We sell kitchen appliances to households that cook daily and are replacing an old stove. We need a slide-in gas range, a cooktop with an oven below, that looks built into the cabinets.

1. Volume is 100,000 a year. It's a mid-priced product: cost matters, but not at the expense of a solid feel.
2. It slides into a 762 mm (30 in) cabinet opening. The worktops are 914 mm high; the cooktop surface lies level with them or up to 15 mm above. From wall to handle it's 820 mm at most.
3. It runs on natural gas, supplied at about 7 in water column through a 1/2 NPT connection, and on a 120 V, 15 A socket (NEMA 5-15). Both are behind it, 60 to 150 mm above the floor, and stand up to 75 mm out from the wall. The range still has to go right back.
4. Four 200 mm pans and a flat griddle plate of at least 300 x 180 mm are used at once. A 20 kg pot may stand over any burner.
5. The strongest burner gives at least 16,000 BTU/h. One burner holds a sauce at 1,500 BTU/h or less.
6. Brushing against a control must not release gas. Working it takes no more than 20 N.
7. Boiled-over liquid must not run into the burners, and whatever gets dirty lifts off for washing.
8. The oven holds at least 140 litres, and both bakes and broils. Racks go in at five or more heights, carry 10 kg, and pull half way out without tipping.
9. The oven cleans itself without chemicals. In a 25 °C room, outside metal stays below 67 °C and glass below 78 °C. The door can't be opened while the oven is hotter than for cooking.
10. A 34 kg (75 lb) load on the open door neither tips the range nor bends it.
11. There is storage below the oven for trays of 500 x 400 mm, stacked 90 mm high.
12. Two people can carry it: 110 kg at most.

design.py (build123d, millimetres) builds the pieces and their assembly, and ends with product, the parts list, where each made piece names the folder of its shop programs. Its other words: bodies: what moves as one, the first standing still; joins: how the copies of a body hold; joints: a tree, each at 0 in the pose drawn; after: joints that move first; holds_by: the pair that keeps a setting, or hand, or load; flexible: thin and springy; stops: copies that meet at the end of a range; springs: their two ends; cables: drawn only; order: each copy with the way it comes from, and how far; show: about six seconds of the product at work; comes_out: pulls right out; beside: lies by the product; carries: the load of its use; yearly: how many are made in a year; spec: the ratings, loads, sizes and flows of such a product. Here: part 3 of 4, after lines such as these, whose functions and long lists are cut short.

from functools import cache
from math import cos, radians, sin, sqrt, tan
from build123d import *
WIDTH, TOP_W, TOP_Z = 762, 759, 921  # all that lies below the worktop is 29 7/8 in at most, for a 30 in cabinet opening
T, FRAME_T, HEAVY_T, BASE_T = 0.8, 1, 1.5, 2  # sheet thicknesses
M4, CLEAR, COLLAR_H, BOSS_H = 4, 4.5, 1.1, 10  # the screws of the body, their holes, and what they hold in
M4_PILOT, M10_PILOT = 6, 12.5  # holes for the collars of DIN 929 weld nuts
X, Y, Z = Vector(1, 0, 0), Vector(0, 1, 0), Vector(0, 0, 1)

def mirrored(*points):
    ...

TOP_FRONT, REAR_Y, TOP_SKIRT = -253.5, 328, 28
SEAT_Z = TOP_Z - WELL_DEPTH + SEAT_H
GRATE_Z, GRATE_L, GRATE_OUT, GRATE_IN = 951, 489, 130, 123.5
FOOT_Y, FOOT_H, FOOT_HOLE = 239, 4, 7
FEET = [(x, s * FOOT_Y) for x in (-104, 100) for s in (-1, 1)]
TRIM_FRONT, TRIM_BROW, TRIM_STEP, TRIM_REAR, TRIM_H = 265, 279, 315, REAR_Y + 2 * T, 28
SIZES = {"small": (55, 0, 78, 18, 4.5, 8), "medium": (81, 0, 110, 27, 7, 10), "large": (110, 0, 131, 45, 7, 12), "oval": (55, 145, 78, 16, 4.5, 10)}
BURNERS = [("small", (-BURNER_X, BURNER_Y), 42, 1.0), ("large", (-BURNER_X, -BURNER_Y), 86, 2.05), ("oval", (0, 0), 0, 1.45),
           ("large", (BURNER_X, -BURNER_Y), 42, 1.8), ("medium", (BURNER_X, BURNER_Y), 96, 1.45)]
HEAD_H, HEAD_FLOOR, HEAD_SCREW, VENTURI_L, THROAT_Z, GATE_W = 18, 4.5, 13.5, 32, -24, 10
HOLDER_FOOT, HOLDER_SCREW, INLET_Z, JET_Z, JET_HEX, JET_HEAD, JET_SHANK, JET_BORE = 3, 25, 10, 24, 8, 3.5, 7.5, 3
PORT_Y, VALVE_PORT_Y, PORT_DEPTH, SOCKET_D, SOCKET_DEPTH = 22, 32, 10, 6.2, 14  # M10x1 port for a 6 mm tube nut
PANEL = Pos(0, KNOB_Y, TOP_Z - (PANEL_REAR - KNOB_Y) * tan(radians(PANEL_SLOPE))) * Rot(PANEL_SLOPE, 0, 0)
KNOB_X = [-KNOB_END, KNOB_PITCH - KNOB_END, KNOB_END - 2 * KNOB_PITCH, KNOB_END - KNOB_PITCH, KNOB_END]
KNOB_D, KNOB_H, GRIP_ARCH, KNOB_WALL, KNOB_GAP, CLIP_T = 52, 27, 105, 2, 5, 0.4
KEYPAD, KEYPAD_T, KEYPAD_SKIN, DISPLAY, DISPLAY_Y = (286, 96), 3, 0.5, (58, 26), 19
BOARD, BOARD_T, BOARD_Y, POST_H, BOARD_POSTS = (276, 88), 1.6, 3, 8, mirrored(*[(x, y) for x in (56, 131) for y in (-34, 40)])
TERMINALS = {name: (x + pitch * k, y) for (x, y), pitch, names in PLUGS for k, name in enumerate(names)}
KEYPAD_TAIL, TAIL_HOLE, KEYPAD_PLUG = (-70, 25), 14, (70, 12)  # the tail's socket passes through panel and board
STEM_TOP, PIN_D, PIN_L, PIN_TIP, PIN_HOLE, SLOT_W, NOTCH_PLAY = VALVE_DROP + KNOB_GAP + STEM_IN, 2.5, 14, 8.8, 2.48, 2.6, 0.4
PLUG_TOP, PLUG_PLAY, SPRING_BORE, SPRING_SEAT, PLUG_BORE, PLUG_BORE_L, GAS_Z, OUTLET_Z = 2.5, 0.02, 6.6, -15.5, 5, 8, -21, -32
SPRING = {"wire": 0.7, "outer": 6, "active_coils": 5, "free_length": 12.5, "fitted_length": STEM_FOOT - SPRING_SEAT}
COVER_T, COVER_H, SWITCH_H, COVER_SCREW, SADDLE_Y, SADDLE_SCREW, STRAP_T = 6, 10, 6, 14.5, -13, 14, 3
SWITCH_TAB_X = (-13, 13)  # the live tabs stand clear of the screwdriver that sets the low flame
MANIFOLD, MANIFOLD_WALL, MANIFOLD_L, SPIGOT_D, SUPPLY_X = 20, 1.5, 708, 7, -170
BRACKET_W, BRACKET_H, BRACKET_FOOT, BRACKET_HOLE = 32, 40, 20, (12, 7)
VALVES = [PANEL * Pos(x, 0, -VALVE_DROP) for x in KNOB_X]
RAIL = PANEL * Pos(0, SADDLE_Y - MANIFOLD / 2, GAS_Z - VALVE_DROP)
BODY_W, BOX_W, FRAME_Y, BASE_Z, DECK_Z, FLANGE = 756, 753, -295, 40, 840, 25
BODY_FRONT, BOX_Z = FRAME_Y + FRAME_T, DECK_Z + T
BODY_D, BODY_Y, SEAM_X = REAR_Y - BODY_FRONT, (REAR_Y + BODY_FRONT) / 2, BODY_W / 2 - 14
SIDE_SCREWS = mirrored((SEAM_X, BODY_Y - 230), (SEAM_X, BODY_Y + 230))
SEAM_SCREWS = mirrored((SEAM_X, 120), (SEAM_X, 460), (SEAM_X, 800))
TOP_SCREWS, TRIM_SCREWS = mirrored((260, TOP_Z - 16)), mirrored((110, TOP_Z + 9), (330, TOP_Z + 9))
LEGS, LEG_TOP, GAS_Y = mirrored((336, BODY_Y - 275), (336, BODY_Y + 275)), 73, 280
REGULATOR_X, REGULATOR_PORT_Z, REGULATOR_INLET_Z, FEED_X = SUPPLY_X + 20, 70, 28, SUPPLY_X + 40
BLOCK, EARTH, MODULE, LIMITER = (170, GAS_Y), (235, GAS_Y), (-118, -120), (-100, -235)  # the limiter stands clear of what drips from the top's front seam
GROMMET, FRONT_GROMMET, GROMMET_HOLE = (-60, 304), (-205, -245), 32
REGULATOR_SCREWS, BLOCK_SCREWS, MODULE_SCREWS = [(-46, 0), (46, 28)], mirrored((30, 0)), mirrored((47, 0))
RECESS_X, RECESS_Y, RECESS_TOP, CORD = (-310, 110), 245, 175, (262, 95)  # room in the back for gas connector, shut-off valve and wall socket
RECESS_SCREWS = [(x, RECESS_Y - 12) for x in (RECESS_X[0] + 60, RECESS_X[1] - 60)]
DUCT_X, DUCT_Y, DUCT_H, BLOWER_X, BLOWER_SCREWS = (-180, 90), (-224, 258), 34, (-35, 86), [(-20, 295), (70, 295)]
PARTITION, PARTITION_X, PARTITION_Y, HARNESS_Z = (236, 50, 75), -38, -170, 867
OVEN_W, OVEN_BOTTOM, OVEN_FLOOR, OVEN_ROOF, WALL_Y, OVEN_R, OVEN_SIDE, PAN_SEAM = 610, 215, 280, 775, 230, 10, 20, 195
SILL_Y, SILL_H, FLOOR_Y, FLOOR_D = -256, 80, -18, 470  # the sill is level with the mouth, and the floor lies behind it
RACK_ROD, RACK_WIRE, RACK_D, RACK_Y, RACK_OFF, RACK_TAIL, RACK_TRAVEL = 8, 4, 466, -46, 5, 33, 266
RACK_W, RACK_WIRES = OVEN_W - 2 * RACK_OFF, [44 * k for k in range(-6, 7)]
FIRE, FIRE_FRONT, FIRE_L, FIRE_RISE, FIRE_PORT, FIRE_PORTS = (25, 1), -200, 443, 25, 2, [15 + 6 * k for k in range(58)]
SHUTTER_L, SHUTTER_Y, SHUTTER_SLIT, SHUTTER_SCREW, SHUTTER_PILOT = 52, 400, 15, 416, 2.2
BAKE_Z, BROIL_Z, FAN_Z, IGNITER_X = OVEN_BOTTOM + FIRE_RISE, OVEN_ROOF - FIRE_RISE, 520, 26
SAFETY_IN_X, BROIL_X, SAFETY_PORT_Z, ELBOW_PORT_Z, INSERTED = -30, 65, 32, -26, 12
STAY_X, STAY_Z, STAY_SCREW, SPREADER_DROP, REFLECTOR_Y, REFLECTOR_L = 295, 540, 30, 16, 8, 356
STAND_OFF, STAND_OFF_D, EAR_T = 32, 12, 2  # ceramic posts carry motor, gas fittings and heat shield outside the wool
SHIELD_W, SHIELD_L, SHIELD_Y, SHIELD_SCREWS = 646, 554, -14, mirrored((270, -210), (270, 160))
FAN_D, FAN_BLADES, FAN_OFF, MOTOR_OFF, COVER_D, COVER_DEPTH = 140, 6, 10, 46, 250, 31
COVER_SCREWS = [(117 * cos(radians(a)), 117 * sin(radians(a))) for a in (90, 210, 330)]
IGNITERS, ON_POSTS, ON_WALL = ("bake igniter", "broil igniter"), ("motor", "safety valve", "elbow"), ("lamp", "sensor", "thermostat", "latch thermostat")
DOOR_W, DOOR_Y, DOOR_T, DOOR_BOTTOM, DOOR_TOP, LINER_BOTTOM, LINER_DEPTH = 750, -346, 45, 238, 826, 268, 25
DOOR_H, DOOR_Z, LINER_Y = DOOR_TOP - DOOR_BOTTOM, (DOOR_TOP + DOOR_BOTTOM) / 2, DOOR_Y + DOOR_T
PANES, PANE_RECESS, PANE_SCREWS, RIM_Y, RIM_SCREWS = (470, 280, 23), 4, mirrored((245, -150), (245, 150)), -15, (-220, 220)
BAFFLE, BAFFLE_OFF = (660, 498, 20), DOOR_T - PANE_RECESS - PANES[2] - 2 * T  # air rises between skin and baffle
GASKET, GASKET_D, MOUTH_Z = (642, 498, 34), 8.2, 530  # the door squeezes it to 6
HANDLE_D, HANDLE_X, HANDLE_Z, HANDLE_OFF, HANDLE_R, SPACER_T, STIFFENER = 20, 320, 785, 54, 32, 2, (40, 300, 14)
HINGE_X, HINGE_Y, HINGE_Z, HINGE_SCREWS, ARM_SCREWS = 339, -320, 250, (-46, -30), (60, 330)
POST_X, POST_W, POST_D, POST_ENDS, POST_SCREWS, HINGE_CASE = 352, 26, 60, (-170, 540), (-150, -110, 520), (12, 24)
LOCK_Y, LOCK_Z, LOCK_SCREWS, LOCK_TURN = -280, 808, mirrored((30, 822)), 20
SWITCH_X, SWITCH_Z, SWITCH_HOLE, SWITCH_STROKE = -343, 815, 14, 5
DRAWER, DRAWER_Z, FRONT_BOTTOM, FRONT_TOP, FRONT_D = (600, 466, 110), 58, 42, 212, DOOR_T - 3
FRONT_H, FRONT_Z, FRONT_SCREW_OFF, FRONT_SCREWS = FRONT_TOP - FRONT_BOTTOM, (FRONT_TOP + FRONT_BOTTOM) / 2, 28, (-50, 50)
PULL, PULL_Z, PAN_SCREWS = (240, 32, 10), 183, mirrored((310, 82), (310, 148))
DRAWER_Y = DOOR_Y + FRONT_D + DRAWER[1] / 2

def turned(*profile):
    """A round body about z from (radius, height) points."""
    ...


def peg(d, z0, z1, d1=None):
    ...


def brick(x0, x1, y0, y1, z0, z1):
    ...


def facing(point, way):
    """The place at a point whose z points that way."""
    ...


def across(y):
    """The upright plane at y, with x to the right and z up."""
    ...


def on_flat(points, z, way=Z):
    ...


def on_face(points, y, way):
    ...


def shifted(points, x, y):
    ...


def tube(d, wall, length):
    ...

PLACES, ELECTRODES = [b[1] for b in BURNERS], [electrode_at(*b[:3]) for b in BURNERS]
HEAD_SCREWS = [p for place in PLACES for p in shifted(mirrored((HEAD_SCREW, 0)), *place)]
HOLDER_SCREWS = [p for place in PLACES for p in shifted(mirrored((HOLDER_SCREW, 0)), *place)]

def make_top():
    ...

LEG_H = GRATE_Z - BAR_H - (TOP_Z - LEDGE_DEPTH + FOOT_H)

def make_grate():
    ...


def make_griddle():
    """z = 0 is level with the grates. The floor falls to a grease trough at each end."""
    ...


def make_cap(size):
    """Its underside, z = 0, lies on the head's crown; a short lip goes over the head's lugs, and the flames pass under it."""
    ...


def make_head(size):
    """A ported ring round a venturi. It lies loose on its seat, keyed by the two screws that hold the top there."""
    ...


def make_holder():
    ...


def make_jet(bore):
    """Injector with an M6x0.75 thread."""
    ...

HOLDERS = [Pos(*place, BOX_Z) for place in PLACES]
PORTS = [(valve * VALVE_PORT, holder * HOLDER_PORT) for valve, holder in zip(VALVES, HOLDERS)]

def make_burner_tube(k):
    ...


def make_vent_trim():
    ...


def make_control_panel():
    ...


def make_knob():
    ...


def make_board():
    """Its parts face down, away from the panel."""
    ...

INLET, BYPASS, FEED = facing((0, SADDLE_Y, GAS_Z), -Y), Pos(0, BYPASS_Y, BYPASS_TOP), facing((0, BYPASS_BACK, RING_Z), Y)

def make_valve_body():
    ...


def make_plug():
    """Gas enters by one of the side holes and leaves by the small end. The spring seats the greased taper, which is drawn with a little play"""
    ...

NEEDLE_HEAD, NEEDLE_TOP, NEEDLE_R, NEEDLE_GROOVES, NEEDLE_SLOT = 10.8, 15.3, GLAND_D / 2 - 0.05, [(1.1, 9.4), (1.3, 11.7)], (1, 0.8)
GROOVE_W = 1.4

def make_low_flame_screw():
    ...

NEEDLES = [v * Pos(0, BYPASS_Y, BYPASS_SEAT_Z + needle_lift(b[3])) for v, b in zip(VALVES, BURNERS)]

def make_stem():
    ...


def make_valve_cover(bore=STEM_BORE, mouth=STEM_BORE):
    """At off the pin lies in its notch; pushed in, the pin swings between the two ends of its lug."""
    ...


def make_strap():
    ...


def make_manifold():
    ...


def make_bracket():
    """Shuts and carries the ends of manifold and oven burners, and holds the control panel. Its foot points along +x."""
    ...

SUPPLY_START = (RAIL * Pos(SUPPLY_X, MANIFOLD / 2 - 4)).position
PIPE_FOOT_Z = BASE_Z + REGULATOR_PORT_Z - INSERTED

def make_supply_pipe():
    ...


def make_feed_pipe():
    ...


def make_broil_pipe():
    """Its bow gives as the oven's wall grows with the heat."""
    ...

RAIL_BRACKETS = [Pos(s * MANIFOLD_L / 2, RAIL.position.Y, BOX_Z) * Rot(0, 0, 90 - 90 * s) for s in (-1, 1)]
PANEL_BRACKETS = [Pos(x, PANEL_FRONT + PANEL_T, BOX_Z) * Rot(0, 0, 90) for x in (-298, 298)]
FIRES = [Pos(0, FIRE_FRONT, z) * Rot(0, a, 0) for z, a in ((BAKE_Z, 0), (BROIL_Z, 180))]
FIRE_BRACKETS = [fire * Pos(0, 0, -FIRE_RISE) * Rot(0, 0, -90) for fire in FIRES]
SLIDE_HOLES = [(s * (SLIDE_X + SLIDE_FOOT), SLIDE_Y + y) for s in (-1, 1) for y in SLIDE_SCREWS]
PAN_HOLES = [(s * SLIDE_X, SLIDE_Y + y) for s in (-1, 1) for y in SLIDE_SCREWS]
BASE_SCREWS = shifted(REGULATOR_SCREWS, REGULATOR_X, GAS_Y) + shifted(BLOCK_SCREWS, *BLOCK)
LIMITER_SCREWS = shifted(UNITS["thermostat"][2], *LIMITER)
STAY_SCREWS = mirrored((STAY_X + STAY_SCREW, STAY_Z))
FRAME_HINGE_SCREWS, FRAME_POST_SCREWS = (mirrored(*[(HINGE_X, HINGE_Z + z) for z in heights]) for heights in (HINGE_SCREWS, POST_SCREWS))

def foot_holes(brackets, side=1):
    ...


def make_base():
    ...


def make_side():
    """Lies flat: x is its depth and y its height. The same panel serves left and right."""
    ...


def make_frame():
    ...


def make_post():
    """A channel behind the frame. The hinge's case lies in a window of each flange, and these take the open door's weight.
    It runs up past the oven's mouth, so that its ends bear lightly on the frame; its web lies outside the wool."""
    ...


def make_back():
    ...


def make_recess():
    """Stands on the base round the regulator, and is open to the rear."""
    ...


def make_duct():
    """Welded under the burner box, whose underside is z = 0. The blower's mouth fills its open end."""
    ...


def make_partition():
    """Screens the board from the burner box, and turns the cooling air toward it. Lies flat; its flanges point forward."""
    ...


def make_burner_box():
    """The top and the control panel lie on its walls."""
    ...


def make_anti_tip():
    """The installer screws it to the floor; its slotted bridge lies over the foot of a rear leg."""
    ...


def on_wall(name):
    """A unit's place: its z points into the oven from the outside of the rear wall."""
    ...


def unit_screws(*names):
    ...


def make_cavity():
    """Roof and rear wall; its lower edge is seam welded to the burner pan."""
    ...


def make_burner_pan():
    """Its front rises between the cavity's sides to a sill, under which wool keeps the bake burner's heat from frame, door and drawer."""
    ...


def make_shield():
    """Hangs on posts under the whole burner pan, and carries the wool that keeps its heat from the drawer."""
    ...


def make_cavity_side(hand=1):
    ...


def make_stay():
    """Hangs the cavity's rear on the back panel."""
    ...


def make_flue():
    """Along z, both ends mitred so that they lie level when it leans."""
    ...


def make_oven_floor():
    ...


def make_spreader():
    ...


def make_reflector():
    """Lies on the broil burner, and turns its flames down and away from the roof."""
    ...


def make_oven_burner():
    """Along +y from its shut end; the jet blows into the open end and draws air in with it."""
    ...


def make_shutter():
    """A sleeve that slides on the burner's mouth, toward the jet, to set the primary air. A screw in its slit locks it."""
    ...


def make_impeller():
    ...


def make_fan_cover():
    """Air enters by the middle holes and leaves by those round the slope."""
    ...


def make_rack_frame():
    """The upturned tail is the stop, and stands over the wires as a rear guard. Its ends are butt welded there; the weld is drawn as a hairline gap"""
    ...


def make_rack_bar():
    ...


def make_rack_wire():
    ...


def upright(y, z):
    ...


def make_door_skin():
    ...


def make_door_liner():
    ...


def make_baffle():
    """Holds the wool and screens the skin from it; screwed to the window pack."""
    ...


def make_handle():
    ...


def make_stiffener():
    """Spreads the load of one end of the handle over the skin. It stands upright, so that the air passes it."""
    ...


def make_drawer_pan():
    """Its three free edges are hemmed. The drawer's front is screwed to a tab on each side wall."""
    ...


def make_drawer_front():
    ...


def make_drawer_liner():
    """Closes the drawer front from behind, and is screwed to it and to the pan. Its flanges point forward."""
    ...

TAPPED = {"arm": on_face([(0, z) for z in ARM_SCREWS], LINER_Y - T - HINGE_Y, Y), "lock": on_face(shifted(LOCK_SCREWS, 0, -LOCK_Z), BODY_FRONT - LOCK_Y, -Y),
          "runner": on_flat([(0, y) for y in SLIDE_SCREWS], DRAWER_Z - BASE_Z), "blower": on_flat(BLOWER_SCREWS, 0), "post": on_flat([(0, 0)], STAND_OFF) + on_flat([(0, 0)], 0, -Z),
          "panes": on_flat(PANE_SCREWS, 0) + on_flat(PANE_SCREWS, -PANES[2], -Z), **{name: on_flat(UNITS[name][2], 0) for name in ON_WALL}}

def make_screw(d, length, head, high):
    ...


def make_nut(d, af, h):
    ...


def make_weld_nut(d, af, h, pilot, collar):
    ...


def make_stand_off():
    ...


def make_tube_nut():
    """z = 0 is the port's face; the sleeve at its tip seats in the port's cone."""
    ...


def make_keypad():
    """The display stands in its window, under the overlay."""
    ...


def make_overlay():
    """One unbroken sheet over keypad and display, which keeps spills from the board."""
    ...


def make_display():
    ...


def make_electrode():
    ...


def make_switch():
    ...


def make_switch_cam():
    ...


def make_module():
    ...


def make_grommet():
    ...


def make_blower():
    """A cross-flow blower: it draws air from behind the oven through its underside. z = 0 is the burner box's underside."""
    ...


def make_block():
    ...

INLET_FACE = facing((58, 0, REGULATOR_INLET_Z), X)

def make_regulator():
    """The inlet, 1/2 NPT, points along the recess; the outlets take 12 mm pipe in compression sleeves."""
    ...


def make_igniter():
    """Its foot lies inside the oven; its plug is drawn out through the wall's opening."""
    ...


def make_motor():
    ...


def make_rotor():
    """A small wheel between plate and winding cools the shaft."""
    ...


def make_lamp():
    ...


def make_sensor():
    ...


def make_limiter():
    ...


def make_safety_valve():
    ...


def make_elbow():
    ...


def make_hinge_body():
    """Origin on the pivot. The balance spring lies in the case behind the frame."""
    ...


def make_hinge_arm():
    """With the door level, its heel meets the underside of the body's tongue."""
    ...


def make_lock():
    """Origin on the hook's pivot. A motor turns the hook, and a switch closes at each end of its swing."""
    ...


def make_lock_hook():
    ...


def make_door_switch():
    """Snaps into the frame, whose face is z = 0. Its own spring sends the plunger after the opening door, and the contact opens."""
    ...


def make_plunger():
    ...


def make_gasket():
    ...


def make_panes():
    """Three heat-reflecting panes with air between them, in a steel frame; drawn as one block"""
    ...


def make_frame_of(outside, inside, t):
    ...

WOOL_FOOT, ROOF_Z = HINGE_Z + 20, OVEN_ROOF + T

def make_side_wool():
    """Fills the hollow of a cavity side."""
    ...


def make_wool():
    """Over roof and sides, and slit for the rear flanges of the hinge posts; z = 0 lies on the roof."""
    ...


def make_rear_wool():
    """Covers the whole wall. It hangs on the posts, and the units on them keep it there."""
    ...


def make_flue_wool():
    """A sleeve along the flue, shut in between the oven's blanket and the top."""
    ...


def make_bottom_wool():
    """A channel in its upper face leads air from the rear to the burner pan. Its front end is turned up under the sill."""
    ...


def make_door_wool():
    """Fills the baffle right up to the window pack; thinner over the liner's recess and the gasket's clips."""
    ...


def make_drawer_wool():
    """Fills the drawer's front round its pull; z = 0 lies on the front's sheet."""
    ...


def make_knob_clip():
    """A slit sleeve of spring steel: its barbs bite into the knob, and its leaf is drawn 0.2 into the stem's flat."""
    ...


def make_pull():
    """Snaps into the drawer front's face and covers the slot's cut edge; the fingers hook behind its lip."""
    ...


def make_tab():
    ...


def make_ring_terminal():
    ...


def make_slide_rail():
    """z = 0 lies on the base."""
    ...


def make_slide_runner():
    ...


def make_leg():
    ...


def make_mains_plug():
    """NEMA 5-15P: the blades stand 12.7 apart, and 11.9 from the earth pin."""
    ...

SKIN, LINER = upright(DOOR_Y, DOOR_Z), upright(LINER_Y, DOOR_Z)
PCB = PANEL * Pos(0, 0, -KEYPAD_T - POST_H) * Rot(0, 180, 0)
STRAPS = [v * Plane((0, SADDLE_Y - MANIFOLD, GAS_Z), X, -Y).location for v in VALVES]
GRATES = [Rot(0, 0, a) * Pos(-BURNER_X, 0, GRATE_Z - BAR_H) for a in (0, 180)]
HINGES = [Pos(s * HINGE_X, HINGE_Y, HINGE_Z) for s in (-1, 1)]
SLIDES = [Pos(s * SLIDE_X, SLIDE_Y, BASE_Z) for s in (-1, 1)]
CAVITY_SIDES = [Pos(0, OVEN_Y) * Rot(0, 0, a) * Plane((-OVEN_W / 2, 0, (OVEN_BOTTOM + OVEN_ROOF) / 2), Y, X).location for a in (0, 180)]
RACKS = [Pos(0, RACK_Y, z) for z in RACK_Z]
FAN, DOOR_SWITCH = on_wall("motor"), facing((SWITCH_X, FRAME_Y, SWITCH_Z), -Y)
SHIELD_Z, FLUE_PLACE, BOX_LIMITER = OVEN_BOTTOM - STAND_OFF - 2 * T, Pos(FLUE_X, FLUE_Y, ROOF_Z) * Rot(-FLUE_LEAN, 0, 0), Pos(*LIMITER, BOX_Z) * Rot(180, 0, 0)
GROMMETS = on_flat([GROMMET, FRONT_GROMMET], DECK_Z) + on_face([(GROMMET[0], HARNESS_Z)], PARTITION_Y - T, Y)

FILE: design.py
SCREWS = {
    "left": on_flat(SIDE_SCREWS[::2], BASE_Z + T), "right": on_flat(SIDE_SCREWS[1::2], BASE_Z + T), "frame": on_face(SEAM_SCREWS, FRAME_Y, -Y), "base units": on_flat(BASE_SCREWS, BASE_Z + 2),
    "recess": on_flat(RECESS_SCREWS, BASE_Z + T), "blower": on_flat(BLOWER_SCREWS, BOX_Z), "limiter": on_flat(LIMITER_SCREWS, DECK_Z, -Z),
    "box": on_flat(SIDE_SCREWS, BOX_Z), "module": on_flat(shifted(MODULE_SCREWS, *MODULE), BOX_Z + 2), "holders": on_flat(HOLDER_SCREWS, BOX_Z + HOLDER_FOOT),
    "manifold": on_flat(foot_holes(RAIL_BRACKETS), BOX_Z + HEAVY_T), "panel": on_flat(foot_holes(PANEL_BRACKETS, -1), DECK_Z, -Z),
    "back": on_face(SEAM_SCREWS + TOP_SCREWS + STAY_SCREWS, REAR_Y + T, Y), "trim": on_face(TRIM_SCREWS, TRIM_REAR, Y), "lock": on_face(LOCK_SCREWS, FRAME_Y, -Y),
    **{name: on_face(unit_screws(name), WALL_Y - T - 1, -Y) for name in IGNITERS}, **{name: on_face(unit_screws(name), WALL_Y + STAND_OFF + EAR_T, Y) for name in ON_POSTS},
    **{f"{name} posts": on_face(unit_screws(name), WALL_Y - T, -Y) for name in ON_POSTS}, "wall units": on_face(unit_screws(*ON_WALL), WALL_Y - T, -Y),
    **{name: [b * Pos(*BRACKET_HOLE, HEAVY_T)] for name, b in zip(("bake", "broil"), FIRE_BRACKETS)},
    "fan cover": on_face(shifted(COVER_SCREWS, 0, FAN_Z), WALL_Y - 2 * T, -Y), "hinges": on_face(FRAME_HINGE_SCREWS, FRAME_Y - 2, -Y),
    "arms": on_face(mirrored(*[(HINGE_X, HINGE_Z + z) for z in ARM_SCREWS]), LINER_Y, Y), "panes": [LINER * Pos(*p, -PANE_RECESS) for p in PANE_SCREWS],
    **{name: [facing((s * DOOR_W / 2, LINER_Y + RIM_Y, DOOR_Z + z), X * s) for z in RIM_SCREWS] for name, s in (("door left", -1), ("door right", 1))},
    "baffle": [SKIN * facing((*p, BAFFLE_OFF), -Z) for p in PANE_SCREWS], "posts": on_face(FRAME_POST_SCREWS, FRAME_Y, -Y),
    "pan posts": on_flat(SHIELD_SCREWS, OVEN_BOTTOM), "shield": on_flat(SHIELD_SCREWS, SHIELD_Z, -Z),
    "slides": on_flat(SLIDE_HOLES, BASE_Z + 2), "pan": on_flat(PAN_HOLES, DRAWER_Z + T), "pan front": on_face(PAN_SCREWS, DOOR_Y + FRONT_D + T, Y),
    **{name: [facing((s * DOOR_W / 2, DOOR_Y + FRONT_SCREW_OFF, FRONT_Z + z), X * s) for z in FRONT_SCREWS] for name, s in (("drawer left", -1), ("drawer right", 1))},
}
NUTS = on_face(TOP_SCREWS, REAR_Y - T, -Y) + [place * Pos(0, 0, -2 * T) * Rot(180, 0, 0) for place in SCREWS["door left"] + SCREWS["door right"]]
EARTH_TABS = [facing((-30, REAR_Y - T, TOP_Z - 16), -Y), PANEL_BRACKETS[0] * facing((HEAVY_T, 0, 26), X)]
RING = Pos(*EARTH, BASE_Z + 0.5)
MAINS_PLUG = Pos(20, 312, BASE_Z) * Rot(0, 0, -90)

if __name__ == "__main__":
    heads, caps, jets = {s: make_head(s) for s in SIZES}, {s: make_cap(s) for s in SIZES}, [make_jet(b[3]) for b in BURNERS]
    grate, holder, knob, bracket, side, stay, needle = make_grate(), make_holder(), make_knob(), make_bracket(), make_side(), make_stay(), make_low_flame_screw()
    body, plug, stem, cover, strap = make_valve_body(), make_plug(), make_stem(), make_valve_cover(), make_strap()
    oven_burner, rack_frame, rack_wire, tube_nut, screw = make_oven_burner(), make_rack_frame(), make_rack_wire(), make_tube_nut(), make_screw(M4, 8, 8, 3.1)
    m3 = {n: make_screw(3, n, 5.6, 2.4) for n in (6, 10, 25)}
    seats = {size: [Pos(*b[1], SEAT_Z) for b in BURNERS if b[0] == size] for size in SIZES}
    tubes = [Pos((valve * Pos(0, 0, -SOCKET_DEPTH)).position) * make_burner_tube(k) for k, (valve, _) in enumerate(PORTS)]
    assembly = Compound(children=[
        Pos(0, 0, BASE_Z) * make_base(),  # Base-1
        *[Pos(0, BODY_Y) * Rot(0, 0, a) * Plane((-BODY_W / 2, 0, (BASE_Z + DECK_Z) / 2), Y, X).location * side for a in (0, 180)],  # Side
        Pos(0, FRAME_Y) * make_frame(),  # Front frame-1
        *[Pos(s * POST_X, BODY_FRONT + POST_D / 2, HINGE_Z) * Rot(0, 0, 90 + 90 * s) * make_post() for s in (-1, 1)],  # Hinge post
        Pos(0, REAR_Y) * make_back(),  # Back-1
        Pos(0, 0, DECK_Z) * make_burner_box(),  # Burner box-1
        Pos() * make_recess(),  # Back recess-1
        Pos(0, 0, DECK_Z) * make_duct(),  # Air duct-1
        Plane((PARTITION_X, PARTITION_Y, BOX_Z + PARTITION[1] / 2), X, -Y).location * make_partition(),  # Partition-1
        Pos(0, 0, DECK_Z) * make_blower(),  # Cooling blower-1
        *[Pos(*p) * make_leg() for p in LEGS],  # Leg
        *[Pos(*p, BASE_Z) * make_weld_nut(10, 17, 8, M10_PILOT, 1.15) for p in LEGS],  # Weld nut
        Pos(*LEGS[2]) * make_anti_tip(),  # Anti-tip bracket-1
        Pos(0, 0, TOP_Z) * make_top(),  # Top-1
        Pos(0, 0, TOP_Z) * make_vent_trim(),  # Vent trim-1
        *[place * grate for place in GRATES],  # Grate
        *[place * Pos(*f, -LEG_H) * turned((0, -FOOT_H), (3.5, -FOOT_H), (4, 0), (2.1, 0), (2.1, 3), (2.3, 3), (1.9, 6), (0, 6)) for place in GRATES for f in FEET],  # Grate foot
        Pos(0, 0, GRATE_Z) * make_griddle(),  # Griddle-1
        *[seat * heads["small"] for seat in seats["small"]],  # Small head
        *[seat * heads["medium"] for seat in seats["medium"]],  # Medium head
        *[seat * heads["large"] for seat in seats["large"]],  # Large head
        *[seat * heads["oval"] for seat in seats["oval"]],  # Oval head
        *[seat * Pos(0, 0, HEAD_H) * caps["small"] for seat in seats["small"]],  # Small cap
        *[seat * Pos(0, 0, HEAD_H) * caps["medium"] for seat in seats["medium"]],  # Medium cap
        *[seat * Pos(0, 0, HEAD_H) * caps["large"] for seat in seats["large"]],  # Large cap
        *[seat * Pos(0, 0, HEAD_H) * caps["oval"] for seat in seats["oval"]],  # Oval cap
        *[Pos(*p, SEAT_Z) * m3[10] for p in HEAD_SCREWS],  # Seat screw
        *[Pos(*p, SEAT_Z) * make_electrode() for p in ELECTRODES],  # Electrode
        *[Pos(*p, SEAT_Z - T - 0.5) * tube(12, 2.5, 0.5) for p in ELECTRODES],  # Electrode clip
        *[place * holder for place in HOLDERS],  # Jet holder
        HOLDERS[0] * Pos(0, 0, JET_Z) * jets[0],  # Simmer jet-1
        HOLDERS[1] * Pos(0, 0, JET_Z) * jets[1],  # Power jet-1
        HOLDERS[3] * Pos(0, 0, JET_Z) * jets[3],  # Large jet-1
        *[HOLDERS[k] * Pos(0, 0, JET_Z) * jets[k] for k in (2, 4)],  # Medium jet
        tubes[0],  # Left rear tube-1
        tubes[1],  # Left front tube-1
        tubes[2],  # Centre tube-1
        tubes[3],  # Right front tube-1
        tubes[4],  # Right rear tube-1
        *[end * tube_nut for ends in PORTS for end in ends],  # Tube nut
        RAIL * make_manifold(),  # Manifold-1
        *[place * bracket for place in RAIL_BRACKETS + PANEL_BRACKETS + FIRE_BRACKETS],  # Bracket
        Pos(SUPPLY_START) * make_supply_pipe(),  # Supply pipe-1
        *[v * body for v in VALVES],  # Valve body
        *[v * plug for v in VALVES],  # Valve plug
        *[place * needle for place in NEEDLES],  # Low-flame screw
        *[place * Pos(0, 0, NEEDLE_GROOVES[1][1] + GROOVE_W / 2) * Solid.make_torus(1.75, 0.5) for place in NEEDLES],  # Screw seal
        *[v * FEED * Pos(0, 0, -4) * peg(2, 0, 4) for v in VALVES],  # Bypass pin
        *[v * Pos(0, 0, SPRING_SEAT) * tube(SPRING["outer"], SPRING["wire"], SPRING["fitted_length"]) for v in VALVES],  # Valve spring
        *[v * stem for v in VALVES],  # Valve stem
        *[v * facing((0, PIN_TIP - PIN_L, PIN_D / 2), Y) * peg(PIN_D, 0, PIN_L) for v in VALVES],  # Stem pin
        *[v * cover for v in VALVES],  # Valve cover
        *[v * Pos(0, 0, COVER_H) * make_switch() for v in VALVES],  # Spark switch
        *[v * Pos(0, 0, COVER_H) * make_switch_cam() for v in VALVES],  # Spark switch cam
        *[v * Pos(*p, COVER_H + SWITCH_H) * m3[25] for v in VALVES for p in mirrored((COVER_SCREW, 0))],  # Cover screw
        *[v * INLET * Pos(0, 0, -0.575) * Solid.make_torus(SPIGOT_D / 2 + 0.75, 0.75) for v in VALVES],  # Valve seal
        *[place * strap for place in STRAPS],  # Valve strap
        *[place * Pos(0, s * SADDLE_SCREW, STRAP_T) * m3[10] for place in STRAPS for s in (-1, 1)],  # Strap screw
        *[PANEL * Pos(x, 0, KNOB_GAP) * knob for x in KNOB_X],  # Knob
        *[PANEL * Pos(x, 0, KNOB_GAP) * make_knob_clip() for x in KNOB_X],  # Knob clip
        Pos() * make_control_panel(),  # Control panel-1
        PANEL * make_keypad(),  # Keypad-1
        PANEL * make_overlay(),  # Keypad overlay-1
        PANEL * Pos(0, DISPLAY_Y) * make_display(),  # Display-1
        PCB * make_board(),  # Control board-1
        *[PCB * Pos(*p, -POST_H) * tube(4.2, 0.6, POST_H) for p in BOARD_POSTS],  # Board post
        *[PCB * Pos(*p, BOARD_T) * m3[6] for p in BOARD_POSTS],  # Board screw
        Pos(*MODULE, BOX_Z) * make_module(),  # Spark module-1
        *[place * make_grommet() for place in GROMMETS],  # Grommet
        Pos(*BLOCK, BASE_Z) * make_block(),  # Terminal block-1
        Pos(*EARTH, BASE_Z - BASE_T) * peg(4, 0, 12),  # Earth stud-1
        Pos(*EARTH, BASE_Z) * tube(8, 1.85, 0.5),  # Earth washer-1
        RING * make_ring_terminal(),  # Ring terminal-1
        RING * Pos(0, 0, T) * make_nut(4, 7, 3.2),  # Earth nut-1
        *[place * make_tab() for place in EARTH_TABS],  # Earth tab

        facing((RECESS_X[1], *CORD), -X) * turned((4, -9), (7.4, -9), (8.4, 0), (8, 0), (8, T), (10, T), (10, 4), (4, 4)),  # Cord bushing-1
        MAINS_PLUG * make_mains_plug(),  # Mains plug-1
        Pos(REGULATOR_X, GAS_Y, BASE_Z) * make_regulator(),  # Regulator-1
        Pos(FEED_X, GAS_Y, PIPE_FOOT_Z) * make_feed_pipe(),  # Oven feed pipe-1
        on_wall("safety valve") * make_safety_valve(),  # Safety valve-1
        Pos(BROIL_X, GAS_Y, BAKE_Z + SAFETY_PORT_Z - INSERTED) * make_broil_pipe(),  # Broil pipe-1
        on_wall("elbow") * make_elbow(),  # Broil jet elbow-1

        Pos() * make_cavity(),  # Cavity-1
        Pos(0, 0, OVEN_BOTTOM - T) * make_burner_pan(),  # Burner pan-1
        *[place * make_stand_off() for place in on_face(unit_screws(*ON_POSTS), WALL_Y, Y) + on_flat(SHIELD_SCREWS, SHIELD_Z + T)],  # Stand-off
        Pos(0, 0, SHIELD_Z) * make_shield(),  # Heat shield-1
        Pos(0, 0, SHIELD_Z + T) * make_bottom_wool(),  # Bottom insulation-1
        CAVITY_SIDES[0] * make_cavity_side(1),  # Cavity side-1
        CAVITY_SIDES[1] * make_cavity_side(-1),  # Right cavity side-1
        *[place * Pos(0, 0, -T) * make_side_wool() for place in CAVITY_SIDES],  # Side insulation
        *[Pos(0, WALL_Y, STAY_Z) * Rot(0, a, 0) * Pos(STAY_X, 0) * stay for a in (180, 0)],  # Cavity stay
        FLUE_PLACE * make_flue(),  # Flue-1
        FLUE_PLACE * make_flue_wool(),  # Flue insulation-1
        Pos(0, 0, ROOF_Z) * make_wool(),  # Insulation-1
        Pos(0, WALL_Y) * make_rear_wool(),  # Rear insulation-1
        *[fire * oven_burner for fire in FIRES],  # Oven burner
        *[fire * Plane((0, SHUTTER_Y, 0), Z, Y).location * make_shutter() for fire in FIRES],  # Air shutter
        *[fire * Pos(0, SHUTTER_SCREW, FIRE[0] / 2 + T - 0.1) * make_screw(2.9, 6.5, 5.6, 2.4) for fire in FIRES],  # Shutter screw
        Pos(0, REFLECTOR_Y, BROIL_Z + FIRE[0] / 2) * make_reflector(),  # Broil reflector-1
        *[on_wall(name) * make_igniter() for name in IGNITERS],  # Igniter
        Pos(0, FLOOR_Y, OVEN_FLOOR) * make_oven_floor(),  # Oven floor-1
        Pos(0, FLOOR_Y, OVEN_FLOOR - T) * make_spreader(),  # Flame spreader-1
        FAN * make_motor(),  # Fan motor-1
        FAN * make_rotor(),  # Fan rotor-1
        FAN * Pos(0, 0, T + FAN_OFF) * make_impeller(),  # Impeller-1
        FAN * Pos(0, 0, T + FAN_OFF + FRAME_T) * make_nut(6, 10, 6),  # Fan nut-1
        FAN * Pos(0, 0, T) * make_fan_cover(),  # Fan cover-1
        on_wall("lamp") * make_lamp(),  # Oven lamp-1
        on_wall("sensor") * make_sensor(),  # Oven sensor-1
        *[on_wall(name) * make_limiter() for name in ("thermostat", "latch thermostat")],  # Oven thermostat
        BOX_LIMITER * make_limiter(),  # Thermal limiter-1
        *[rack * rack_frame for rack in RACKS],  # Rack frame
        *[rack * Rot(0, 90, 0) * make_rack_bar() for rack in RACKS],  # Rack bar
        *[rack * facing((x, 0, (RACK_ROD + RACK_WIRE) / 2), Y) * rack_wire for rack in RACKS for x in RACK_WIRES],  # Rack wire
        SKIN * make_door_skin(),  # Door skin-1
        LINER * make_door_liner(),  # Door liner-1
        SKIN * Pos(0, 0, T) * make_frame_of((520, 320), (496, 296), 1),  # Glazing tape-1
        SKIN * Pos(0, 0, T + 1) * brick(-260, 260, -160, 160, 0, 4),  # Outer glass-1
        LINER * Pos(0, 0, -PANE_RECESS - T) * make_panes(),  # Window pack-1
        SKIN * Pos(0, 0, BAFFLE_OFF) * make_baffle(),  # Door baffle-1
        SKIN * Pos(0, 0, BAFFLE_OFF + T) * make_door_wool(),  # Door insulation-1
        upright(LINER_Y, MOUTH_Z) * make_gasket(),  # Door gasket-1
        Pos(0, DOOR_Y - SPACER_T, HANDLE_Z) * make_handle(),  # Handle-1
        *[place * tube(HANDLE_D, 6.8, SPACER_T) for place in on_face(mirrored((HANDLE_X, HANDLE_Z)), DOOR_Y, -Y)],  # Handle spacer
        *[upright(DOOR_Y + T, HANDLE_Z) * Pos(x, 0) * make_stiffener() for x in (HANDLE_X, -HANDLE_X)],  # Door stiffener
        *[place * tube(11, 2.3, 0.7) for place in on_face(mirrored((HANDLE_X, HANDLE_Z)), DOOR_Y + T + HEAVY_T, Y)],  # Handle washer
        *[place * make_screw(6, 16, 12, 4.6) for place in on_face(mirrored((HANDLE_X, HANDLE_Z)), DOOR_Y + T + HEAVY_T + 0.7, Y)],  # Handle screw
        *[place * make_hinge_body() for place in HINGES],  # Hinge body
        *[place * make_hinge_arm() for place in HINGES],  # Hinge arm
        Pos(0, LOCK_Y, LOCK_Z) * make_lock(),  # Door lock-1
        Pos(0, LOCK_Y, LOCK_Z) * make_lock_hook(),  # Lock hook-1
        DOOR_SWITCH * make_door_switch(),  # Door switch-1
        DOOR_SWITCH * make_plunger(),  # Door switch plunger-1
        Pos(0, DRAWER_Y, DRAWER_Z) * make_drawer_pan(),  # Drawer pan-1
        upright(DOOR_Y, FRONT_Z) * make_drawer_front(),  # Drawer front-1
        upright(DOOR_Y + T, FRONT_Z) * make_drawer_wool(),  # Drawer insulation-1
        across(DOOR_Y + FRONT_D).location * Pos(0, FRONT_Z) * make_drawer_liner(),  # Drawer liner-1
        across(DOOR_Y).location * Pos(0, PULL_Z) * make_pull(),  # Drawer pull-1
        *[place * make_slide_rail() for place in SLIDES],  # Slide rail
        *[place * make_slide_runner() for place in SLIDES],  # Slide runner
        *[place * make_weld_nut(M4, 9, 3.5, M4_PILOT, 0.55) for place in NUTS],  # Small weld nut
        *[place * screw for places in SCREWS.values() for place in places],  # Screw
    ])


def at(place, *local):
    return (place * Pos(*local)).position


def lead(colour, *points, d=2.5, cover="silicone"):
    points = [Vector(p) for p in points]
    before, after = points[:1] + points[:-1], points[1:] + points[-1:]
    return {"d": d, "finish": f"{colour} {cover}", "through": [["frame", p, (b - a).normalized()] for p, a, b in zip(points, before, after)]}


def trunk(k):
    """Lane k of the harness: through the partition, along the burner box, and down through the rear grommet."""
    x, u = GROMMET[0] + 3.5 * (k % 4 - 1.5), 3.5 * (k // 4 - 1.5)
    return [(x, -230, HARNESS_Z + u), (x, -190, HARNESS_Z + u), (x, -150, HARNESS_Z + u), (x, -90, 882 + u), (x, 240, 882 + u), (x, 275, 882 + u), (x, GROMMET[1] + u, 855), (x, GROMMET[1] + u, 825)]


def drop(k):
    """Lane k of the leads that go down through the front grommet, to the door's latch and switch."""
    x, y = FRONT_GROMMET[0] + 3.5 * (k % 2 - 0.5), FRONT_GROMMET[1] + 3.5 * (k // 2 - 1.5)
    return [(-150, -266 + y - FRONT_GROMMET[1], 860 + 3 * (k % 2)), (x + 14, y - 6, 861), (x, y, 848), (x, y, 830)]


def pin(terminal):
    return [at(PCB, *TERMINALS[terminal], z) for z in (BOARD_T, 26)]


def board_lead(k, terminal, colour, *onward, **words):
    return lead(colour, *pin(terminal), *trunk(k), *onward, **words)


def behind(name, x, y, z):
    """The way in to a terminal on the back of a unit of the rear wall."""
    end = at(on_wall(name), x, y, z)
    return [(end.X, 318, end.Z + 25), end + Y * 8, end]


def to_block(pole):
    """0 is live, 1 neutral, 2 earth."""
    end = Vector(BLOCK[0] + 14 * (pole - 1), BLOCK[1], BASE_Z + 20)
    return [(end.X - 20, 310, 200), end + Z * 25, end]


def spark_lead(k, place):
    """Runs low over the burner box, and rises to its electrode."""
    outlet, near = at(MODULE_TOP, 14 * k - 28, 12, 0), place + (Vector(MODULE) - place).normalized() * 45
    past = [(-40, 45, BOX_Z + 21)] * (min(place.X, place.Y) > 0)  # round the centre burner
    return lead("orange", outlet, outlet + Vector(0, 14, 6), outlet + Vector(0, 36, -2), *past, near + Z * (BOX_Z + 19), place + Z * (SEAT_Z - 42), place + Z * (SEAT_Z - 30))


TABS = [[at(v, x, 20, COVER_H + 3) for v in VALVES] for x in SWITCH_TAB_X]
MODULE_TOP = Pos(*MODULE, BOX_Z + 26)
LOCK_TABS = [[(-70, LOCK_Y + y, 822), (-40, LOCK_Y + y, 822)] for y in (44, 36, 24, 16, 8)]  # motor, neutral; the switches' common, locked, unlocked
SWITCH_TABS = [[(-300, FRAME_Y + 62 + x, 824), (SWITCH_X + x, FRAME_Y + 52, SWITCH_Z), (SWITCH_X + x, FRAME_Y + 32, SWITCH_Z)] for x in (3, -3)]
LIMITER_TABS = [[at(BOX_LIMITER, x, 0, z) for z in (-22, -12)] for x in (-4, 4)]
BLOWER_TABS = [[(x, 308, 764), (x, 300, 772), (x, 300, DECK_Z - 58)] for x in (96, 108)]
MOTOR_BACK = -MOTOR_OFF - 32
HOT_WIRE = "mica and fibre braid"  # nickel-plated wire for 450 C, on the leads that end inside the wool
HANK_R, HANK_PITCH = 35, 8.2  # the cord is shipped coiled in the back recess
HANK = [(30 + HANK_R * cos(radians(a)), REAR_Y - 5 - HANK_PITCH * a / 360, CORD[1] + HANK_R * (1 + sin(radians(a)))) for a in range(0, 5 * 360 - 45, 45)]
CABLES = [
    lead("black", at(MAINS_PLUG, 0, 15, 10), at(MAINS_PLUG, 0, 40, 20), (70, REAR_Y - 7, CORD[1]), *HANK, (RECESS_X[1] - 10, *CORD), (RECESS_X[1] + 12, *CORD),
         (BLOCK[0] - 34, BLOCK[1] - 6, BASE_Z + 26), (BLOCK[0] - 22, BLOCK[1], BASE_Z + 12), d=8),
    # earth: to the base's stud, the top, the control panel and the motor; the rest is bonded by serrated screws on seats that are kept bare
    lead("green", *behind("motor", 24, 24, MOTOR_BACK)[:0:-1], (48, 318, 400), *to_block(2)),
    lead("green", *to_block(2)[:0:-1], at(RING, -30, 0, 22), at(RING, -24, 0, 4), at(RING, -15, 0, 2)),
    lead("green", at(EARTH_TABS[0], 0, 0.4, 11), at(EARTH_TABS[0], 0, 0.4, 22), (GROMMET[0] + 4, GROMMET[1] + 7, 860), (GROMMET[0] + 4, GROMMET[1] + 7, 825), (-50, 318, 400), *to_block(2)),
    lead("green", at(EARTH_TABS[1], 0, 0.4, 11), (-275, -366, 860), (-90, -364, 849), (-62, -345, 847), (-55, -305, 849), *trunk(0), (-54, 316, 400), *to_block(2)),
    # oven: live, limiter, board; each relay feeds its load, an igniter in series with its half of the safety valve
    lead("black", *LIMITER_TABS[0][::-1], *trunk(1), (GROMMET[0], 312, 400), *to_block(0)), lead("black", *pin("live"), (-40, -262, 868), *LIMITER_TABS[1]),
    board_lead(2, "neutral", "white", (GROMMET[0], 314, 400), *to_block(1)),
    board_lead(3, "bake", "yellow", (GROMMET[0], 310, 380), (22, 300, 300), (22, 272, 269), (24, 256, 262), (24, 252, 250), at(on_wall("bake igniter"), -2, 6, -14), cover=HOT_WIRE),
    lead("yellow", at(on_wall("bake igniter"), 4, 6, -14), (30, 252, 250), (30, 256, 262), (30, 274, 265), at(on_wall("safety valve"), 30, 14, -50), cover=HOT_WIRE),
    board_lead(4, "broil", "purple", (-45, 300, 770), (-26, 268, 752), at(on_wall("broil igniter"), 0, -3, -14), cover=HOT_WIRE),
    lead("purple", at(on_wall("broil igniter"), 0, 4, -14), (-26, 268, 744), (-46, 312, 660), (-58, 312, 380), (-10, 285, 285), at(on_wall("safety valve"), -10, 14, -50), cover=HOT_WIRE),
    lead("white", *behind("safety valve", 10, 0, -66)[:0:-1], *to_block(1)),
    board_lead(5, "fan", "black", *behind("motor", -20, 20, MOTOR_BACK)), lead("white", *behind("motor", 20, -20, MOTOR_BACK)[:0:-1], (40, 316, 400), *to_block(1)),
    board_lead(6, "lamp", "orange", *behind("lamp", 6, 0, -34)), lead("white", *behind("lamp", -6, 0, -34)[:0:-1], (-200, 312, 600), *to_block(1)),
    board_lead(7, "blower", "blue", (-48, 312, 768), *BLOWER_TABS[0]), lead("white", *BLOWER_TABS[1][::-1], (112, 316, 400), *to_block(1)),
    # latch: its motor is fed through a thermostat of its own, which is open while the oven is hotter than for cooking
    board_lead(11, "lock", "brown", *behind("latch thermostat", 4, 0, -12), cover=HOT_WIRE),
    lead("brown", *behind("latch thermostat", -4, 0, -12)[::-1], *trunk(8)[::-1], *drop(0), *LOCK_TABS[0], cover=HOT_WIRE),
    lead("white", *pin("neutral"), *drop(1), *LOCK_TABS[1]),
    *[board_lead(12 + k, name, "grey", (-48, 310 + 3 * k, 756), (20, 308 + 3 * k, 748), (190, 308 + 3 * k, 744), *behind("sensor", 4 * k - 2, 0, -10)[1:], cover=HOT_WIRE)
      for k, name in enumerate(("sensor a", "sensor b"))],
    # interlock: the gas relays' coils are fed through the oven thermostat, and once that opens only through door switch and latch switch in series
    board_lead(14, "feed", "pink", *behind("thermostat", -4, 0, -12), cover=HOT_WIRE), board_lead(15, "permit", "pink", *behind("thermostat", 4, 0, -12), cover=HOT_WIRE),
    lead("pink", *pin("feed"), *drop(2), *SWITCH_TABS[0]), lead("pink", *pin("door"), *drop(3), *SWITCH_TABS[1]), lead("pink", *SWITCH_TABS[1][::-1], *LOCK_TABS[2]),
    lead("pink", *pin("locked"), *drop(4), *LOCK_TABS[3]), lead("pink", *pin("unlocked"), *drop(5), *LOCK_TABS[4]),
    lead("grey", *[at(PANEL, *KEYPAD_TAIL, -KEYPAD_T - z) for z in (0, 22)], *[at(PCB, *KEYPAD_PLUG, z) for z in (15, BOARD_T)], d=4),
    # sparks: the five switches lie in parallel between live and the module
    lead("red", TABS[0][1], TABS[0][1] + Vector(0, 22, -6), *trunk(9), (GROMMET[0], 316, 400), *to_block(0)),
    *[lead("red", a, a + Vector(8, 30, -8), (a + b) / 2 + Vector(0, 34, -14), b + Vector(-8, 30, -8), b) for tabs in TABS for a, b in zip(tabs, tabs[1:])],

    lead("red", TABS[1][1], TABS[1][1] + Vector(0, 28, -10), (-215, -200, 862), (-186, -166, 856), (-160, -156, 858), at(MODULE_TOP, -32, -26, 14), at(MODULE_TOP, -32, -12, 0)),
    lead("white", at(MODULE_TOP, -20, -12, 0), at(MODULE_TOP, -12, 0, 16), *trunk(10)[3:], (GROMMET[0], 318, 400), *to_block(1)),
    *[spark_lead(k, Vector(place)) for k, place in enumerate(ELECTRODES)],
]


# ================================================================ the product

def copies(piece, *numbers):
    return [f"{piece}-{n}" for n in numbers]


def run(piece, count, first=1):
    return copies(piece, *range(first, first + count))


def screws(name):
    before = list(SCREWS)[:list(SCREWS).index(name)]
    return run("Screw", len(SCREWS[name]), 1 + sum(len(SCREWS[n]) for n in before))


def put(names, way=Z, travel=60, **words):
    return {"put": [names] if isinstance(names, str) else names, **(words or {"from": way, "travel": travel})}


def drive(*names, onward=()):
    return [put(screws(name), path=[Plane(SCREWS[name][0]).z_dir * 12, *onward]) for name in names]


def group(name, steps, way=Z, travel=60, **words):
    return [{"group": name, "steps": steps}, put("@" + name, way, travel, **words)]


def made(material, finish, *names):
    return {n: {"folder": n.lower().replace(" ", "_").replace("-", "_"), "material": material, "finish": finish} for n in names}


def bought(name, material, finish, grams=None):
    return {"bought": name, "material": material, "finish": finish, **({"grams": grams} if grams else {})}


def threaded(d, pitch, z0, z1, male=True):
    return {"threads": [{"male": male, "d": d, "pitch": pitch, "from": [0, 0, z0], "to": [0, 0, z1]}]}

def tapped(name):
    return {"threads": [{"male": False, "d": M4, "pitch": 0.7, "from": place.position, "to": at(place, 0, 0, -BOSS_H)} for place in TAPPED[name]]}


UP, BACK = Plane(PANEL).z_dir, Plane(PANEL).y_dir
FIVE = range(1, 6)
TUBES = [f"{name} tube-1" for name in ("Left rear", "Left front", "Centre", "Right front", "Right rear")]
JETS = ["Simmer jet-1", "Power jet-1", "Medium jet-1", "Large jet-1", "Medium jet-2"]
HEADS = ["Small head-1", "Large head-1", "Oval head-1", "Large head-2", "Medium head-1"]
CAPS = [name.replace("head", "cap") for name in HEADS]
DOOR = ["Door skin-1", "Door liner-1", "Glazing tape-1", "Outer glass-1", "Window pack-1", "Door insulation-1", "Door gasket-1", "Handle-1", "Door baffle-1", *run("Door stiffener", 2),
        *run("Handle spacer", 2), *run("Handle washer", 2), *run("Handle screw", 2), *run("Small weld nut", 4, 3),
        *run("Hinge arm", 2), *screws("arms"), *screws("panes"), *screws("baffle"), *screws("door left"), *screws("door right")]
SIDES = ["Cavity side-1", "Right cavity side-1"]
WIRES = [run("Rack wire", len(RACK_WIRES), 1 + k * len(RACK_WIRES)) for k in range(2)]
LATCH, HINGE = "motor oven door latch 120 V 4 W with locked and unlocked switches", "spring-balanced oven door torque hinge"
SLIDE, MOTOR = "under-mount drawer slide 450 with hold-in detent and release", "shaded-pole convection motor 120 V 30 W, class H, with stainless shaft and cooling wheel"
BLACK, STEEL, ZINC, CAST = "#353535 paint", "stainless steel", "zinc steel", "aluminium"

product = {
    "name": "Slide-in gas range", "yearly": 100000,
    "pieces": {
        **made("stainless steel 304", STEEL, "Top", "Control panel", "Door skin", "Drawer front", "Valve spring"),
        **made("steel DC01", BLACK, "Vent trim", "Small cap", "Medium cap", "Large cap", "Oval cap", "Side", "Front frame", "Burner box", "Cavity", "Burner pan", "Cavity side", "Cavity stay",
               "Right cavity side", "Door liner", "Oven floor", "Flame spreader", "Fan cover", "Flue", "Air duct", "Partition"),
        **made("galvanised steel DX51D", ZINC, "Base", "Back", "Anti-tip bracket", "Valve strap", "Drawer pan", "Door stiffener", "Hinge post", "Back recess", "Drawer liner"),
        **made("stainless steel 430", STEEL, "Bracket", "Oven burner", "Broil reflector", "Impeller", "Air shutter", "Door baffle", "Heat shield"),
        **made("mild steel S235", ZINC, "Manifold", "Supply pipe"), **made("mild steel S235", "chrome", "Rack frame", "Rack bar", "Rack wire"),
        **made("cast iron", BLACK, "Grate"), **made("aluminium A380", BLACK, "Griddle"),
        **made("aluminium A380", CAST, "Small head", "Medium head", "Large head", "Oval head", "Jet holder", "Valve body", "Valve cover"),
        **made("brass C360", "brass", "Simmer jet", "Medium jet", "Large jet", "Power jet", "Valve plug", "Valve stem", "Low-flame screw"),
        **made("aluminium 3003-H14", CAST, *[name[:-2] for name in TUBES], "Oven feed pipe", "Broil pipe"),
        **made("aluminium 6063-T6", STEEL, "Handle"), **made("PC-ABS", STEEL, "Knob"), **made("FR4", "green plastic", "Control board"),
        **{name: {"bought": size} for name, size in (
            ("Cover screw", "ISO7045 M3x25"), ("Strap screw", "ISO7045 M3x10"), ("Board screw", "ISO7045 M3x6"), ("Handle screw", "ISO7045 M6x16"),
            ("Board post", "STANDOFF M3x8"), ("Earth stud", "STUD M4x12"), ("Earth nut", "ISO4032 M4"), ("Bypass pin", "ISO2338 2x4"))},
        "Seat screw": bought("ISO7045 M3x10", "stainless steel 304", STEEL),
        "Screw": bought("pan-head screw M4x8, serrated under the head", "stainless steel 304", STEEL) | threaded(M4, 0.7, 0, -8),
        "Small weld nut": bought("DIN 929 weld nut M4", "mild steel S235", ZINC) | threaded(M4, 0.7, 0, 3.5, False),
        "Fan nut": bought("DIN 980 all-metal lock nut M6", "stainless steel 304", STEEL) | threaded(6, 1, 0, 6, False),
        "Stem pin": bought("ISO 8734 hardened dowel pin 2.5x14", "bearing steel 100Cr6", "steel"),
        "Knob clip": bought("knob spring clip for a 1/4 in flatted stem", "spring steel", "blackened steel") | {"flexible": True},
        "Ring terminal": bought("crimp ring terminal M4", "copper", ZINC), "Earth tab": bought("weld tab 6.3 x 0.8", "stainless steel 304", STEEL),
        "Drawer pull": bought("snap-in recessed pull 240 x 32", "stainless steel 430", STEEL),
        "Valve seal": bought("ORING 7x1.5", "rubber FKM", "black rubber"), "Screw seal": bought("ORING 2.5x1", "rubber FKM", "black rubber"),
        "Shutter screw": bought("TAPPING 2.9x6.5", "stainless steel 304", STEEL),
        "Stand-off": bought("steatite stand-off 12 x 32, M4 at both ends", "ceramic", "#d8d4c8 paint", 9) | tapped("post"),
        "Cooling blower": bought("cross-flow cooling blower 120 V 18 W, 60 m3/h", "steel", ZINC, 520) | tapped("blower"),
        "Handle spacer": bought("heat-break washer 20 x 6.4 x 2", "phenolic laminate", "black plastic"),
        "Handle washer": bought("DIN 6798 A toothed lock washer M6", "spring steel", ZINC),
        "Earth washer": bought("DIN 6798 A toothed lock washer M4", "spring steel", ZINC),
        "Leg": bought("levelling leg M10 x 65", "steel", ZINC, 75) | threaded(10, 1.5, 8, LEG_TOP),
        "Weld nut": bought("DIN 929 weld nut M10", "mild steel S235", ZINC) | threaded(10, 1.5, 0, 8, False),
        "Tube nut": bought("tube nut M10x1 with sleeve, for 6 mm tube", "brass", "brass") | threaded(10, 1, 1, -7),
        "Grate foot": bought("barbed push-in bumper 8 x 4", "silicone", "black rubber"),
        "Electrode": bought("spark electrode in ceramic", "ceramic", "#303030 paint", 5),
        "Electrode clip": bought("push-on spring clip 7 mm", "spring steel", "blackened steel"),
        **dict.fromkeys(("Spark switch", "Spark switch cam"), bought("valve ignition switch 120 V 1 A", "PBT-GF30 V0", "#e6dfc8 plastic")),
        **dict.fromkeys(("Door switch", "Door switch plunger"), bought("ceramic oven door switch with spring clips", "ceramic", "#d8d4c8 paint")),
        "Spark module": bought("spark module 120 V 2 W, five outlets", "PBT-GF30 V0", "blue plastic", 110),
        "Keypad": bought("touch keypad with display window, I2C controller and tail", "PC", "#565656 plastic"),
        "Keypad overlay": bought("self-adhesive smoked polycarbonate overlay 286 x 96 x 0.5", "PC", "#404040 glass"),
        "Display": bought("LED clock display module 5 V", "PC", "black plastic", 18),
        "Grommet": bought("open grommet for a 32 mm hole", "silicone", "black rubber"),
        "Terminal block": bought("finger-safe three-pole terminal block 250 V with a T6.3 A fuse in the live pole", "PA6-GF30 V0", "black plastic", 35),
        "Cord bushing": bought("strain-relief cord clamp bushing for a 16 mm hole", "PA6", "black plastic"),
        "Mains plug": bought("NEMA 5-15P plug on 1.2 m of three-core cord, 120 V 15 A", "PVC", "black plastic", 45),
        "Regulator": bought("gas pressure regulator 1/2 NPT, 5 in water column", "aluminium", CAST, 280)
        | {"threads": [{"male": False, "d": 21.34, "pitch": 1.814, "from": INLET_FACE.position, "to": at(INLET_FACE, 0, 0, -14)}]},
        "Safety valve": bought("dual bimetal oven gas safety valve 3.2 A with bake jet", "aluminium", CAST, 320),
        "Broil jet elbow": bought("oven jet elbow with bracket", "aluminium", CAST, 90),
        "Igniter": bought("flat glow igniter 120 V 3.2 A with plug", "ceramic", "#d8d4c8 paint", 60),
        "Fan motor": bought(MOTOR, "steel", ZINC, 600),
        "Fan rotor": bought(MOTOR, "steel", "steel", 60) | threaded(6, 1, T + FAN_OFF, T + FAN_OFF + 8),
        "Oven lamp": bought("oven lamp 120 V 40 W in a ceramic holder with cover glass", "glass", "clear", 90) | tapped("lamp"),
        "Oven sensor": bought("oven temperature probe Pt1000", "stainless steel 304", STEEL, 20) | tapped("sensor"),
        "Thermal limiter": bought("manual-reset thermal cut-out 105 C, 120 V 15 A", "ceramic", "black plastic", 10) | tapped("thermostat"),
        "Oven thermostat": bought("oven limit thermostat, opens at 330 C, stands 500 C", "ceramic", "#d8d4c8 paint", 10) | tapped("thermostat"),
        "Door lock": bought(LATCH, "steel", ZINC, 220) | tapped("lock"), "Lock hook": bought(LATCH, "steel", ZINC),
        "Hinge body": bought(HINGE, "steel", ZINC, 220), "Hinge arm": bought(HINGE, "steel", ZINC, 380) | tapped("arm"),
        "Slide rail": bought(SLIDE, "steel", ZINC, 230), "Slide runner": bought(SLIDE, "steel", ZINC, 230) | tapped("runner"),
        **{name: bought(f"die-cut glass wool {form}", "glass wool", "#d9d2b0 felt", grams) for name, form, grams in (
            ("Insulation", "blanket 25 mm", 710), ("Rear insulation", "pad 35 mm", 370), ("Side insulation", "pad 20 mm", 190),
            ("Bottom insulation", "pad 35 mm", 370), ("Door insulation", "pad 30 mm", 150), ("Drawer insulation", "pad 40 mm", 150))},
        "Flue insulation": bought("black-faced glass wool sleeve 12 mm", "glass wool", "#303030 felt", 20),
        "Door gasket": bought("braided glass-fibre oven gasket with spring clips", "glass-fibre felt", "grey felt", 70),
        "Glazing tape": bought("silicone glazing tape 12 x 1", "silicone", "black rubber"),
